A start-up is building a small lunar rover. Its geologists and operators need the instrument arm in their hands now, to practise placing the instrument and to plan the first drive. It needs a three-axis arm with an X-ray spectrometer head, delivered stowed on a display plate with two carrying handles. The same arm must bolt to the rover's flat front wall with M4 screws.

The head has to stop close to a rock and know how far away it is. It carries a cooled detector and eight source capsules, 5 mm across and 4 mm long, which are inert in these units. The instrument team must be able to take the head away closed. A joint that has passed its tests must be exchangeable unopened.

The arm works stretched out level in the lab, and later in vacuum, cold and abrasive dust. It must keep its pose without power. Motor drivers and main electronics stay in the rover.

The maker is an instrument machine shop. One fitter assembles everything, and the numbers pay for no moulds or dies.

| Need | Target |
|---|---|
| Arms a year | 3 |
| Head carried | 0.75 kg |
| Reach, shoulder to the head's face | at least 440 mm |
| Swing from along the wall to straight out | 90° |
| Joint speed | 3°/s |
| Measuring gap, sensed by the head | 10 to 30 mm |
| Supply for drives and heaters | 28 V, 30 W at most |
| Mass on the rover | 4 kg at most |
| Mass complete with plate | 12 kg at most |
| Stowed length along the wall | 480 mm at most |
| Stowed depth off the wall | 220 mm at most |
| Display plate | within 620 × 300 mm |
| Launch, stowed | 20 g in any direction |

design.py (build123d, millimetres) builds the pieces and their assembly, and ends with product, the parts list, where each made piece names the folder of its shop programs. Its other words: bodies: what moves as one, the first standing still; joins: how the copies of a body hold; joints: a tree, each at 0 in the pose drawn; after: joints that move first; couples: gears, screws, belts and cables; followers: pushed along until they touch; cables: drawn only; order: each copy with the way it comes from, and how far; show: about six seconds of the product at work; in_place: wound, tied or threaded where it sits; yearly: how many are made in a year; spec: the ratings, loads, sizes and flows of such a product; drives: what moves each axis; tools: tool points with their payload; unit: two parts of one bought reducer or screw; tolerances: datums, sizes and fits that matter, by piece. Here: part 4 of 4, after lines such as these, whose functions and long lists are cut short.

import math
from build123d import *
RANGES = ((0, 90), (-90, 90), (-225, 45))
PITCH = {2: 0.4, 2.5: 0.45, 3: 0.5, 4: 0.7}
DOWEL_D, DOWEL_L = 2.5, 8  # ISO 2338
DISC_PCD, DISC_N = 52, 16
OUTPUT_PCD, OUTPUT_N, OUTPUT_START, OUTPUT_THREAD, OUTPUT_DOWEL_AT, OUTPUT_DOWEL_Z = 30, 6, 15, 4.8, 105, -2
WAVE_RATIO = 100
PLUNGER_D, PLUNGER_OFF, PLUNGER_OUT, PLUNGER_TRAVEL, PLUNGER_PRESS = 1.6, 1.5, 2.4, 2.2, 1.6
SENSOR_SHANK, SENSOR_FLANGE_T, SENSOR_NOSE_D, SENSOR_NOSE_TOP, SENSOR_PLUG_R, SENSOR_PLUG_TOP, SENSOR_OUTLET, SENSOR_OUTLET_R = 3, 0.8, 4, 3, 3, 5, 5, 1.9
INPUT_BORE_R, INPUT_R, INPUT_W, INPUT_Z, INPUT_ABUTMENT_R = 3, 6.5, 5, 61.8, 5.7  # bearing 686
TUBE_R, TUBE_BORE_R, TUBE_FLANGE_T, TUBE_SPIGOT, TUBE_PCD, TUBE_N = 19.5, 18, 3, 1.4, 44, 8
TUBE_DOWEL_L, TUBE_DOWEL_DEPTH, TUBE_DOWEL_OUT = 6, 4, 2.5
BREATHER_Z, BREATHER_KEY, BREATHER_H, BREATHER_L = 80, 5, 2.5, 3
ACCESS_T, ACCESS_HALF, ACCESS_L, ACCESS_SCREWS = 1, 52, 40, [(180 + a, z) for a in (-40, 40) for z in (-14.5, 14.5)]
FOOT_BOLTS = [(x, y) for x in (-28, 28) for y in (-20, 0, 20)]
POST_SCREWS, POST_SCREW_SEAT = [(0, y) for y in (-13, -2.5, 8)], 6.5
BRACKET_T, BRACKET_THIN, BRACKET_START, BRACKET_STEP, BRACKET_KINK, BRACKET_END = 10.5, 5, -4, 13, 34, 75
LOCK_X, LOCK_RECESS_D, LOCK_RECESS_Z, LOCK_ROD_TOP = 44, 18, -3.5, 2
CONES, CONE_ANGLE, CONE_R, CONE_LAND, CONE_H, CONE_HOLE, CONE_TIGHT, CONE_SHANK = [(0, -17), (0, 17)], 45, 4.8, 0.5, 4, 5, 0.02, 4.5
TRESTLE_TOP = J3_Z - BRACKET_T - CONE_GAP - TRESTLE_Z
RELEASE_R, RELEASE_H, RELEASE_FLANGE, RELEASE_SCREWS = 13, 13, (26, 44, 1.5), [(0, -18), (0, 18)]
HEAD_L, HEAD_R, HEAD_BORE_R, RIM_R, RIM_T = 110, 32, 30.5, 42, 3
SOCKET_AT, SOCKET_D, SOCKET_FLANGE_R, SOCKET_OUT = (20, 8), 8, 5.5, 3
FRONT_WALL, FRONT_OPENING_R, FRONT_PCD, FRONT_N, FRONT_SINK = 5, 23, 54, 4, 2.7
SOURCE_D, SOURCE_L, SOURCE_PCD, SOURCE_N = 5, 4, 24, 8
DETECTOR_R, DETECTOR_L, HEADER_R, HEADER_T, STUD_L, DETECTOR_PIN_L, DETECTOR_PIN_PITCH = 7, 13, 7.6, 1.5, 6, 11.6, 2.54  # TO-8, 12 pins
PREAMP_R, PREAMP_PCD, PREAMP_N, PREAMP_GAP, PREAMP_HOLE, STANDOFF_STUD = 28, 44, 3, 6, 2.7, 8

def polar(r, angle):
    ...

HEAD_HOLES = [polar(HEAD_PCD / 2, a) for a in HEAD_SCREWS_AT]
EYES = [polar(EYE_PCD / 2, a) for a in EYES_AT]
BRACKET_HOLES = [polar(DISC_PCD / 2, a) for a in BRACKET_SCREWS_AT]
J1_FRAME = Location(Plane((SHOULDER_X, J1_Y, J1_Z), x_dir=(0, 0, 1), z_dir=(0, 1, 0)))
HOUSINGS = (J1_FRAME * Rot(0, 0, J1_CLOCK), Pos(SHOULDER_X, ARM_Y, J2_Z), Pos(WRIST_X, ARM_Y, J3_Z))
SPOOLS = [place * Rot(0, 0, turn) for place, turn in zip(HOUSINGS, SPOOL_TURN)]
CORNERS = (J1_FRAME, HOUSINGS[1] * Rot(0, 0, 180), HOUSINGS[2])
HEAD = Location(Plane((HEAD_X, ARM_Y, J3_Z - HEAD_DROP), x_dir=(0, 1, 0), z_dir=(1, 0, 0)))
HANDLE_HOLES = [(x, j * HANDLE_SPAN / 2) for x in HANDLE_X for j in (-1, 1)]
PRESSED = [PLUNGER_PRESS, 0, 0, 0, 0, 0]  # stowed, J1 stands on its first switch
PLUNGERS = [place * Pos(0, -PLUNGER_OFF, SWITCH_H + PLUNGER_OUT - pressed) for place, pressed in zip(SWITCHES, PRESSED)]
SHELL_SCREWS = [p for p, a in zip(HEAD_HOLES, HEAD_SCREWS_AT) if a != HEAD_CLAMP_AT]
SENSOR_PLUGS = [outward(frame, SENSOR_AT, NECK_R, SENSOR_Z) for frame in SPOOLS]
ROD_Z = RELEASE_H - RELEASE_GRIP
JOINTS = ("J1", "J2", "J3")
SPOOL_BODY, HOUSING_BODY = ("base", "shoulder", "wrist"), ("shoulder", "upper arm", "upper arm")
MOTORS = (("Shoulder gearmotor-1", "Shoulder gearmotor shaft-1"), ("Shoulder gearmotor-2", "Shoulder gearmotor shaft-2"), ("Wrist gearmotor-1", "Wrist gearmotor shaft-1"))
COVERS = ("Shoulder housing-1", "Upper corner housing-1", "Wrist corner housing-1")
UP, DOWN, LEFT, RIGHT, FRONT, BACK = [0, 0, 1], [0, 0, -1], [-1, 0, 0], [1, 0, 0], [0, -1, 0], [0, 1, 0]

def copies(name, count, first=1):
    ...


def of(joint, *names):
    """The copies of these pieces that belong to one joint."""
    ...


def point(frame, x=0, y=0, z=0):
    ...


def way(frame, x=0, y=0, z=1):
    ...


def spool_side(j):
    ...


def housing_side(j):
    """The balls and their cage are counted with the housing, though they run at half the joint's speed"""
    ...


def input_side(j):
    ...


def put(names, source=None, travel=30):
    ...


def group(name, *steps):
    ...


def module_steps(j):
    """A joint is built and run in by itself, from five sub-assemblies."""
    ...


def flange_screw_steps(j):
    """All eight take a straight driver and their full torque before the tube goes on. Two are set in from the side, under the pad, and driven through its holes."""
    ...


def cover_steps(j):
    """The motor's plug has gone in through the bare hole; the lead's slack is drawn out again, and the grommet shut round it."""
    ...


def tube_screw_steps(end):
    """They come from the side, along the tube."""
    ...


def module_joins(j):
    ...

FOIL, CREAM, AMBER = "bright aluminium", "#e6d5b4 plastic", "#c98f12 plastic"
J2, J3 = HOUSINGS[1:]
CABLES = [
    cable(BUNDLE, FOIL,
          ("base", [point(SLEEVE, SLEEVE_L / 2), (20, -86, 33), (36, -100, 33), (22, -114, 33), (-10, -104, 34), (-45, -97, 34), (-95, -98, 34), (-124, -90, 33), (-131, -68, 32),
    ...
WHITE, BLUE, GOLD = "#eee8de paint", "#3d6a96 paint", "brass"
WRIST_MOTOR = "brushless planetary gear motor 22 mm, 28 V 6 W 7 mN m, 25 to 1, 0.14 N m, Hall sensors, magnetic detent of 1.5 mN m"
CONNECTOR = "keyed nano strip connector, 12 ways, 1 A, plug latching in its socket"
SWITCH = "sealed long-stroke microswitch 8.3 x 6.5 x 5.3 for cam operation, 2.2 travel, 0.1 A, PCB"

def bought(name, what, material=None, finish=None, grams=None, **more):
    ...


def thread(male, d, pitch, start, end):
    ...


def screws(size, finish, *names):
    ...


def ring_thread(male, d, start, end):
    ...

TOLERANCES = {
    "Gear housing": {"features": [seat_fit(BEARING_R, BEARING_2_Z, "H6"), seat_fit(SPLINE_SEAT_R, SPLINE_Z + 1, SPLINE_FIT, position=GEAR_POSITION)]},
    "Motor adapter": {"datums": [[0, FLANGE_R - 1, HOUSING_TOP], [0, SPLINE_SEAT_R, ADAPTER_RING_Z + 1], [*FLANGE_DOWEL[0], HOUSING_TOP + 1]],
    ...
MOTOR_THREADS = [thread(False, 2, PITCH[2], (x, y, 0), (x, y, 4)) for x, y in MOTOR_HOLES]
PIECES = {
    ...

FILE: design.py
    **bought("Wrist gearmotor", WRIST_MOTOR, "steel", "steel", 72, threads=MOTOR_THREADS),
    **bought("Wrist gearmotor shaft", WRIST_MOTOR, "steel C45", "steel", 0.9),
    **bought("Lip seal", "PTFE lip seal 38 x 41 x 3, lip outside, on a thin stainless case", "PTFE", "grey plastic", 1.3, flexible=True),
    **bought("Limit switch", SWITCH, "pbt", "black plastic", 0.5),
    **bought("Switch plunger", SWITCH, "pbt", "red plastic", 0.01),
    **bought("Encoder ring", "absolute magnetic encoder ring 27 x 4.5 on a hub, bore 24.8, 9 long", "stainless steel", "blackened steel", 5),
    **bought("Encoder read head", "absolute magnetic encoder read head, 5 V, SSI 17 bit", "epoxy", "black plastic", 0.6),
    **bought("Film heater", "polyimide film heater 28 V 4 W", "polyimide", AMBER, 0.5),
    **bought("Thermistor", "surface thermistor NTC 10k", "epoxy", "black plastic", 0.1),
    **bought("Board spacer", "round spacer M2 x 2, bore 2.2, outside 4, nylon", "pa66", "white plastic", 0.02),
    **bought("Grommet", "slit vacuum-grade silicone grommet, hole 7, bore 3.5, wall 1.5", "silicone", "grey rubber", 0.3),
    **bought("Breather", "breather plug M3 with a sintered stainless disc, 5 micron", "stainless steel", "stainless steel", 0.4, threads=[thread(True, 3, PITCH[3], (0, 0, 0), (0, 0, -BREATHER_L))]),
    **bought("Joint socket", CONNECTOR, "plastic", "grey plastic", 0.2),
    **bought("Joint plug", CONNECTOR, "plastic", "grey plastic", 0.2),
    **bought("Sensor socket", "sealed nano circular socket, 11 ways, keyed, with wires", "brass", GOLD, 0.5, threads=ring_thread(True, SENSOR_NOSE_D, SENSOR_FLANGE_T, SENSOR_NOSE_TOP)),
    **bought("Sensor plug", "nano circular plug, 11 ways, keyed, right angle, with coupling ring", "brass", GOLD, 0.7, threads=ring_thread(False, SENSOR_NOSE_D, SENSOR_FLANGE_T, SENSOR_NOSE_TOP)),
    **bought("Detector", "silicon drift detector 25 mm2 with cooler and temperature diode, TO-8 can with 12 pins and M3 stud", "nickel", "nickel", 7, threads=[thread(True, 3, PITCH[3], (0, 0, 0), (0, 0, -STUD_L))]),
    **bought("Shield tube", "tantalum tube 17 x 1, cut to 19", "tantalum", "grey steel"),
    **bought("Range emitter", "infrared LED 940 nm, TO-18 can with lens, 10 degrees each way", "nickel", "nickel", 0.3),
    **bought("Range receiver", "infrared photodiode, TO-18 can, flat window with daylight filter, 50 degrees each way", "nickel", "nickel", 0.3),
    **bought("Standoff", "male-female hexagon standoff M2.5 x 6 + 8, 5 across flats, brass", "brass", "brass", 1.2,
             threads=[thread(True, 2.5, PITCH[2.5], (0, 0, 0), (0, 0, STANDOFF_STUD)), thread(False, 2.5, PITCH[2.5], (0, 0, -PREAMP_GAP), (0, 0, -1))]),
    **bought("Head socket", "miniature circular socket, 19 ways, 250 V, keyed, M8 x 0.5", "brass", GOLD, 3,
             threads=[thread(True, SOCKET_D, 0.5, (0, 0, 0), (0, 0, 7)), thread(True, SOCKET_D, 0.5, (0, 0, -1), (0, 0, -SOCKET_OUT))]),
    **bought("Socket nut", "panel nut M8 x 0.5", "brass", GOLD, 0.6, threads=[thread(False, SOCKET_D, 0.5, (0, 0, 0), (0, 0, 2))]),
    **bought("Head plug", "miniature circular plug, 19 ways, 250 V, keyed, right angle, twin outlet, with coupling ring", "brass", GOLD, 4, threads=[thread(False, SOCKET_D, 0.5, (0, 0, -1), (0, 0, -SOCKET_OUT))]),
    **bought("Rover plug", "harness plugs, 25 and 69 ways, in a protective sleeve", "plastic", "#efe9e2 plastic", 30),
    **bought("Cable clip", "bond-on cable clip for a 6 mm bundle, curved foot", "pa66", "white plastic", 0.3),
    **bought("Cable tie", "nylon cable tie 7.6 wide, closed round a flat coil", "pa66", "black plastic", 2.5, flexible=True),
    **bought("Weld fillet", "preformed filler ring ER5356 for 8 mm rod", "aluminium", "#b9b0a8 paint", 0.8),
    **bought("Release unit", "bolt-breaking release unit M3 with notched rod, 28 V 1 A", "steel", "blackened steel", 45, threads=[thread(False, 3, PITCH[3], (0, 0, ROD_Z - 1), (0, 0, RELEASE_H))]),
    # The launch nut draws the rod tight and the bracket onto the cones. The rod is drawn parted, as after release: its long end stays in the trestle,
    # and keeper nut and wave washer hold its stub flush in the bracket, so that nothing stands out of the wrist.
    **bought("Launch rod", f"ROD M3x{TRESTLE_TOP - ROD_Z:g}", finish="blackened steel"),
    **bought("Launch stub", f"ROD M3x{BRACKET_T + LOCK_ROD_TOP:g}", finish="blackened steel"),
    **bought("Launch nut", "ISO4032 M3", finish=GOLD),
    **bought("Keeper nut", "ISO4032 M3"),
    **bought("Detector nut", "ISO4032 M3"),
    **bought("Shell nut", "ISO4032 M2.5", finish=GOLD),
    **bought("Wave washer", "DIN137 M3"),
    **bought("Launch washer", "ISO7089 M3", finish=GOLD),
    **bought("End washer", "ISO7089 M3"),
    **bought("Trestle washer", "ISO7089 M4"),
    **bought("Foot washer", "spring washer DIN 7980 M4", "spring steel", GOLD, 0.2),
    **bought("Set screw", "ISO4026 M3x4"),
    **{name: {"bought": f"ISO2338 {DOWEL_D}x{DOWEL_L}"} for name in ("Saddle dowel", "Output dowel", "Hub dowel", "Flange dowel", "Head dowel")},
    **bought("Tube dowel", f"diamond pin (relieved dowel) {DOWEL_D} m6 x {TUBE_DOWEL_L}, head {TUBE_DOWEL_OUT} long, hardened and ground", "bearing steel", "ground steel", 0.2),
    # Every screw and nut goes in with vacuum-grade thread locker.
    **screws("M2x4", BLUE, "Access screw"),
    **screws("M2x6", BLUE, "Band screw", "Adapter screw"),
    **screws("M2x8", BLUE, "Motor screw", "Tube screw", "Board screw", "Neck post screw"),
    **screws("M2x10", BLUE, "Flange screw", "Tube clamp screw"),
    **screws("M2.5x5", BLUE, "Disc clamp screw"),
    **screws("M2.5x6", BLUE, "Barrel screw"),
    **screws("M2.5x6", "steel", "Pad screw", "Preamplifier screw"),
    **screws("M2.5x8", BLUE, "Base clamp screw", "Bracket screw"),
    **screws("M2.5x8", "steel", "Holder screw", "Lug screw"),
    **screws("M2.5x10", GOLD, "Shell screw"),
    **screws("M2.5x12", GOLD, "Head clamp screw"),
    **screws("M3x6", "steel", "End screw"),
    **screws("M3x8", "steel", "Release screw"),
    **screws("M3x10", "steel", "Hub screw", "Cup screw", "Spline screw"),
    **screws("M3x12", BLUE, "Shoulder screw"),
    **screws("M3x12", "steel", "Lower mount screw"),
    **screws("M3x20", GOLD, "Upper mount screw"),
    **screws("M4x16", GOLD, "Foot bolt"),
    **screws("M4x16", "steel", "Trestle bolt"),
    **screws("M4x20", "steel", "Post screw"),
}

EYE_CANS, EYE_BUSHES = ["Range emitter-1", *copies("Range receiver", 2)], copies("Insulating bush", len(EYES))
HEAD_COPIES = ["Head plate-1", "Terminal block-1", "Head pad-1", "Head socket-1", "Socket nut-1", "Head plug-1", "Head shell-1", "Source holder-1", "Source mask-1", *EYE_CANS, *EYE_BUSHES,
               "Preamplifier board-1", "Detector-1", "Detector nut-1", "Heat sink-1", "Shield tube-1", "Collimator-1", "Breather-4", "Cable clamp-7", "Head clamp screw-1",
               *copies("Mount spacer", 2), *copies("Head dowel", 2), *copies("Upper mount screw", 2), *copies("Lower mount screw", 2), *copies("Pad screw", 2),
               *copies("Shell screw", len(SHELL_SCREWS)), *copies("Shell nut", len(HEAD_HOLES)),
               *copies("Holder screw", FRONT_N), *copies("Source dummy", SOURCE_N), *copies("Standoff", PREAMP_N), *copies("Preamplifier screw", PREAMP_N)]
PLUNGER_BODIES = [(f"{JOINTS[k // 2]} switch {k % 2 + 1}", k // 2, k) for k in range(len(PLUNGERS))]
LIFTED = {"J1": 65}  # the head must be off the cones and clear of the trestle before J2 or J3 turns
UNFOLDED = {**LIFTED, "J3": -150}  # folded back, the head would meet the base beyond 60 degrees of J2

product = {
    "name": "Lunar rover instrument arm on its display plate",
    "yearly": 3,
    "pieces": PIECES,
    "tolerances": TOLERANCES,
    "bodies": {
        "base": ["Display plate-1", *spool_side(0)],
        "shoulder": [*housing_side(0), *spool_side(1), *copies("Shoulder screw", OUTPUT_N), "Access cover-1", *copies("Access screw", len(ACCESS_SCREWS)), "Cable clamp-2", "Disc clamp screw-1"],
        "upper arm": [*housing_side(1), *housing_side(2), "Tube-1", *copies("Tube screw", 2 * (TUBE_N - 1)), *copies("Tube dowel", 4), *copies("Cable clamp", 2, 5), *copies("Tube clamp screw", 2),
                      "Cable clip-1"],
        "wrist": [*spool_side(2), "Head bracket-1", *copies("Bracket screw", len(BRACKET_HOLES)), "Launch stub-1", "Launch washer-1", "Launch nut-1", "Wave washer-1", "Keeper nut-1",
                  *copies("Cable clamp", 2, 3), *copies("Disc clamp screw", 2, 2), *HEAD_COPIES],
        **{f"{name} input": input_side(j) for j, name in enumerate(JOINTS)},
        **{name: [f"Switch plunger-{k + 1}"] for name, _, k in PLUNGER_BODIES},
    },
    "joins": [
        *[[name, "Display plate-1", "weld"] for name in copies("Handle", 2) + copies("Weld fillet", len(HANDLE_HOLES))],  # TIG, all round each leg
        *[[name, "Trestle-1", "press"] for name in copies("Lock cone", len(CONES))],
        *[[name, "Base foot-1", "press"] for name in copies("Saddle dowel", 2)],
        *[[dowel_name, seat, "press"] for dowel_name, seat in zip(copies("Output dowel", 3), ("Base barrel-1", "Shoulder housing-1", "Head bracket-1"))],
        *[join for j in range(3) for join in module_joins(j)],
        ["Cable tie-1", "Rover plug-1", "tie"], ["Cable tie-1", "Display plate-1", "rests"], ["Detector-1", "Preamplifier board-1", "solder"],
        *[[name, cover, "press"] for first, cover in ((1, COVERS[2]), (3, COVERS[1])) for name in copies("Tube dowel", 2, first)], ["Cable clip-1", "Tube-1", "glue"],
        *[[name, "Head plate-1", "press"] for name in copies("Mount spacer", 2) + copies("Head dowel", 2)],
        *[join for can, bush_name in zip(EYE_CANS, EYE_BUSHES) for join in ([can, bush_name, "glue"], [bush_name, "Source holder-1", "glue"])],
    ],
    "joints": [
        {"name": "J1", "type": "hinge", "on": "base", "moves": "shoulder", "at": point(J1_FRAME), "axis": BACK, "range": RANGES[0]},
        {"name": "J2", "type": "hinge", "on": "shoulder", "moves": "upper arm", "at": point(J2), "axis": UP, "range": RANGES[1], "after": UNFOLDED},
        {"name": "J3", "type": "hinge", "on": "upper arm", "moves": "wrist", "at": point(J3), "axis": UP, "range": RANGES[2], "after": LIFTED},
        *[{"name": f"{name} input", "type": "hinge", "on": HOUSING_BODY[j], "moves": f"{name} input", "at": point(HOUSINGS[j], z=INPUT_Z), "axis": way(HOUSINGS[j])} for j, name in enumerate(JOINTS)],
        *[{"name": name, "type": "slide", "on": SPOOL_BODY[j], "moves": name, "at": point(PLUNGERS[k]), "axis": way(SPOOLS[j]), "range": [PRESSED[k] - PLUNGER_TRAVEL, PRESSED[k]]} for name, j, k in PLUNGER_BODIES],
    ],
    # The cup turns against the wave generator. J1 and J2 move their housings, J3 its spool.
    "couples": [{"follows": f"{name} input", "drive": name, "ratio": sense * WAVE_RATIO, "between": of(j, "Wave generator", "Flexspline"), "unit": True} for j, (name, sense) in enumerate(zip(JOINTS, (1, 1, -1)))],
    "followers": [{"joint": name, "between": [f"Switch plunger-{k + 1}", of(j, "Striker")[-(k % 2)]], "toward": 1} for name, j, k in PLUNGER_BODIES],

    # A motor gives 7 mN m, and 9 for seconds. The detent takes 1.5 of it, the cold strain wave set 0.04 N m at its input, and seals, preload and harness 0.7 N m at the joint.
    # Shoulder: ((7 - 1.5) mN m x 50 x 70% - 0.04) x 100 x 70% - 0.7 = 10 N m, and 14.9 at the peak, held to the gear's 7.8 and to 14. Wrist, with 25 x 80%: 4.2 and 7.
    # Arm and head ask 6 and 1.2 N m on Earth, a sixth of that on the Moon.
    # The brake is the motor's detent: through 5,000 and 2,500 to 1 it holds 7.5 and 3.7 N m, and over twice that with the gears' friction
    "drives": [{"joint": name, "by": list(MOTORS[j]), "rated": rated, "peak": peak, "speed": 3, "brake": True} for j, (name, rated, peak) in enumerate(zip(JOINTS, (7.8, 7.8, 4), (14, 14, 7)))],
    # The rated load is the head itself; the arm carries nothing beyond it
    "tools": [{"on": "Head shell-1", "at": point(HEAD, z=HEAD_L), "payload_kg": 0.75}],
    "cables": CABLES,
    "order": [
        put("Display plate-1"), put(copies("Weld fillet", len(HANDLE_HOLES)), UP), put(copies("Handle", 2), UP),
        *[step for j in range(3) for step in module_steps(j)],
        group("lock", put("Trestle-1"), put(copies("Lock cone", len(CONES)), UP), put("Release unit-1", DOWN), put(copies("Release screw", 2), DOWN), put("Launch rod-1", UP, 55)),
        put("Trestle pad-1", UP), put("@lock", UP), put(copies("Trestle washer", 4), UP, 55), put(copies("Trestle bolt", 4), UP, 65),
        group("detector", put("Heat sink-1"), put("Detector-1", RIGHT), put("Detector nut-1", LEFT)),
        group("optics", put("Source holder-1"), put(["Shield tube-1", *copies("Source dummy", SOURCE_N)], RIGHT), put("Collimator-1", RIGHT), put(EYE_BUSHES, LEFT), put(EYE_CANS, LEFT),
              put("@detector", LEFT), put(copies("Standoff", PREAMP_N), LEFT), put("Preamplifier board-1", LEFT), put(copies("Preamplifier screw", PREAMP_N), LEFT), put("Source mask-1", RIGHT)),
        group("head back", put("Head plate-1"), put(copies("Mount spacer", 2) + copies("Head dowel", 2), LEFT), put(["Head socket-1", "Breather-4"], LEFT), put("Socket nut-1", RIGHT),
              put("Head plug-1", LEFT), put("Head pad-1", LEFT), put(copies("Pad screw", 2), LEFT)),
        group("head", put("Head shell-1"), put("@optics", LEFT, 115), put(copies("Holder screw", FRONT_N), RIGHT), put("@head back", LEFT), put("Cable clamp-7", LEFT),
              put([*copies("Shell screw", len(SHELL_SCREWS)), "Head clamp screw-1"], LEFT),
              *[{"put": [name], "path": [[6, 0, 0], [0, x, y]]} for name, (x, y) in zip(copies("Shell nut", len(HEAD_HOLES)), HEAD_HOLES)]),
        group("payload", put("Head bracket-1"), put("Output dowel-3", UP), put("Launch stub-1", UP), put("Launch washer-1", UP), put("Launch nut-1", UP),
              put("Wave washer-1", DOWN), put("Keeper nut-1", DOWN), put("@head", RIGHT), put(copies("Lower mount screw", 2), LEFT), put("Terminal block-1", UP),
              {"put": copies("Upper mount screw", 2), "path": [[22, 0, 0], [0, 0, 20]]}),
        group("wrist", put("Wrist corner housing-1"), put(copies("Tube dowel", 2), RIGHT), put("@J3", DOWN, 55), *flange_screw_steps(2), *cover_steps(2),
              put(copies("Cable clamp", 2, 3), DOWN), put(copies("Disc clamp screw", 2, 2), DOWN), put("@payload", DOWN, 30), put(copies("Bracket screw", len(BRACKET_HOLES)), DOWN, 70)),
        group("shoulder", put("Shoulder housing-1"), put("Output dowel-2", UP)),
        group("pitch joint", put("@J2"), put("Cable clamp-2", DOWN), put("Disc clamp screw-1", DOWN), put("@shoulder", DOWN), put(copies("Shoulder screw", OUTPUT_N), DOWN, 70),
              put("Upper corner housing-1", UP, 55), put(copies("Tube dowel", 2, 3), LEFT), *flange_screw_steps(1), *cover_steps(1)),
        group("barrel", put("Base barrel-1"), put("Output dowel-1", BACK)),
        group("post", put("Base foot-1"), put(copies("Saddle dowel", 2), UP), put("Base saddle-1", UP)),
        group("arm", put("@J1"), put("@barrel", FRONT), put(copies("Barrel screw", DISC_N - 1), FRONT, 60), put("Cable clamp-1", FRONT, 60), put("Base clamp screw-1", FRONT, 60),
              put("@post", DOWN), put(copies("Post screw", len(POST_SCREWS)), DOWN), put("@pitch joint", BACK, 55), put(of(0, "Flange screw"), BACK, 70),
              *cover_steps(0), put("Access cover-1", DOWN), *[put(name, way(CORNERS[0], *polar(1, a), 0), 10) for name, (a, _) in zip(copies("Access screw", len(ACCESS_SCREWS)), ACCESS_SCREWS)],
              put("Tube-1", LEFT), *tube_screw_steps(1), put("@wrist", LEFT, 20), *tube_screw_steps(0), put("Cable clip-1", BACK)),
        put("Base pad-1", UP), put("@arm", UP, 70), put(copies("Foot washer", len(FOOT_BOLTS)), UP, 15), put(copies("Foot bolt", len(FOOT_BOLTS)), UP, 20),
        *[put(of(j, "Sensor plug"), way(SENSOR_PLUGS[j]), 12) for j in range(3)], put("Rover plug-1", UP), {"put": ["Cable tie-1"], "in_place": "tied"},
    ],
    "show": [{"move": {"J1": 50}, "seconds": 1.2}, {"move": {"J1": 65, "J2": 30, "J3": -150}, "seconds": 1.6}, {"move": {"J2": 55, "J3": -145}, "seconds": 0.9},
             {"move": {"J2": 60, "J3": -150}, "seconds": 0.7}, {"move": {"J1": 50, "J2": 0, "J3": 0}, "seconds": 1.4}, {"move": {"J1": 0}, "seconds": 0.9}],
    "spec": {"grams": 11100, "volts": 28, "watts": 30, "hot": {name: 50 for name in copies("Film heater", 3)}},
}
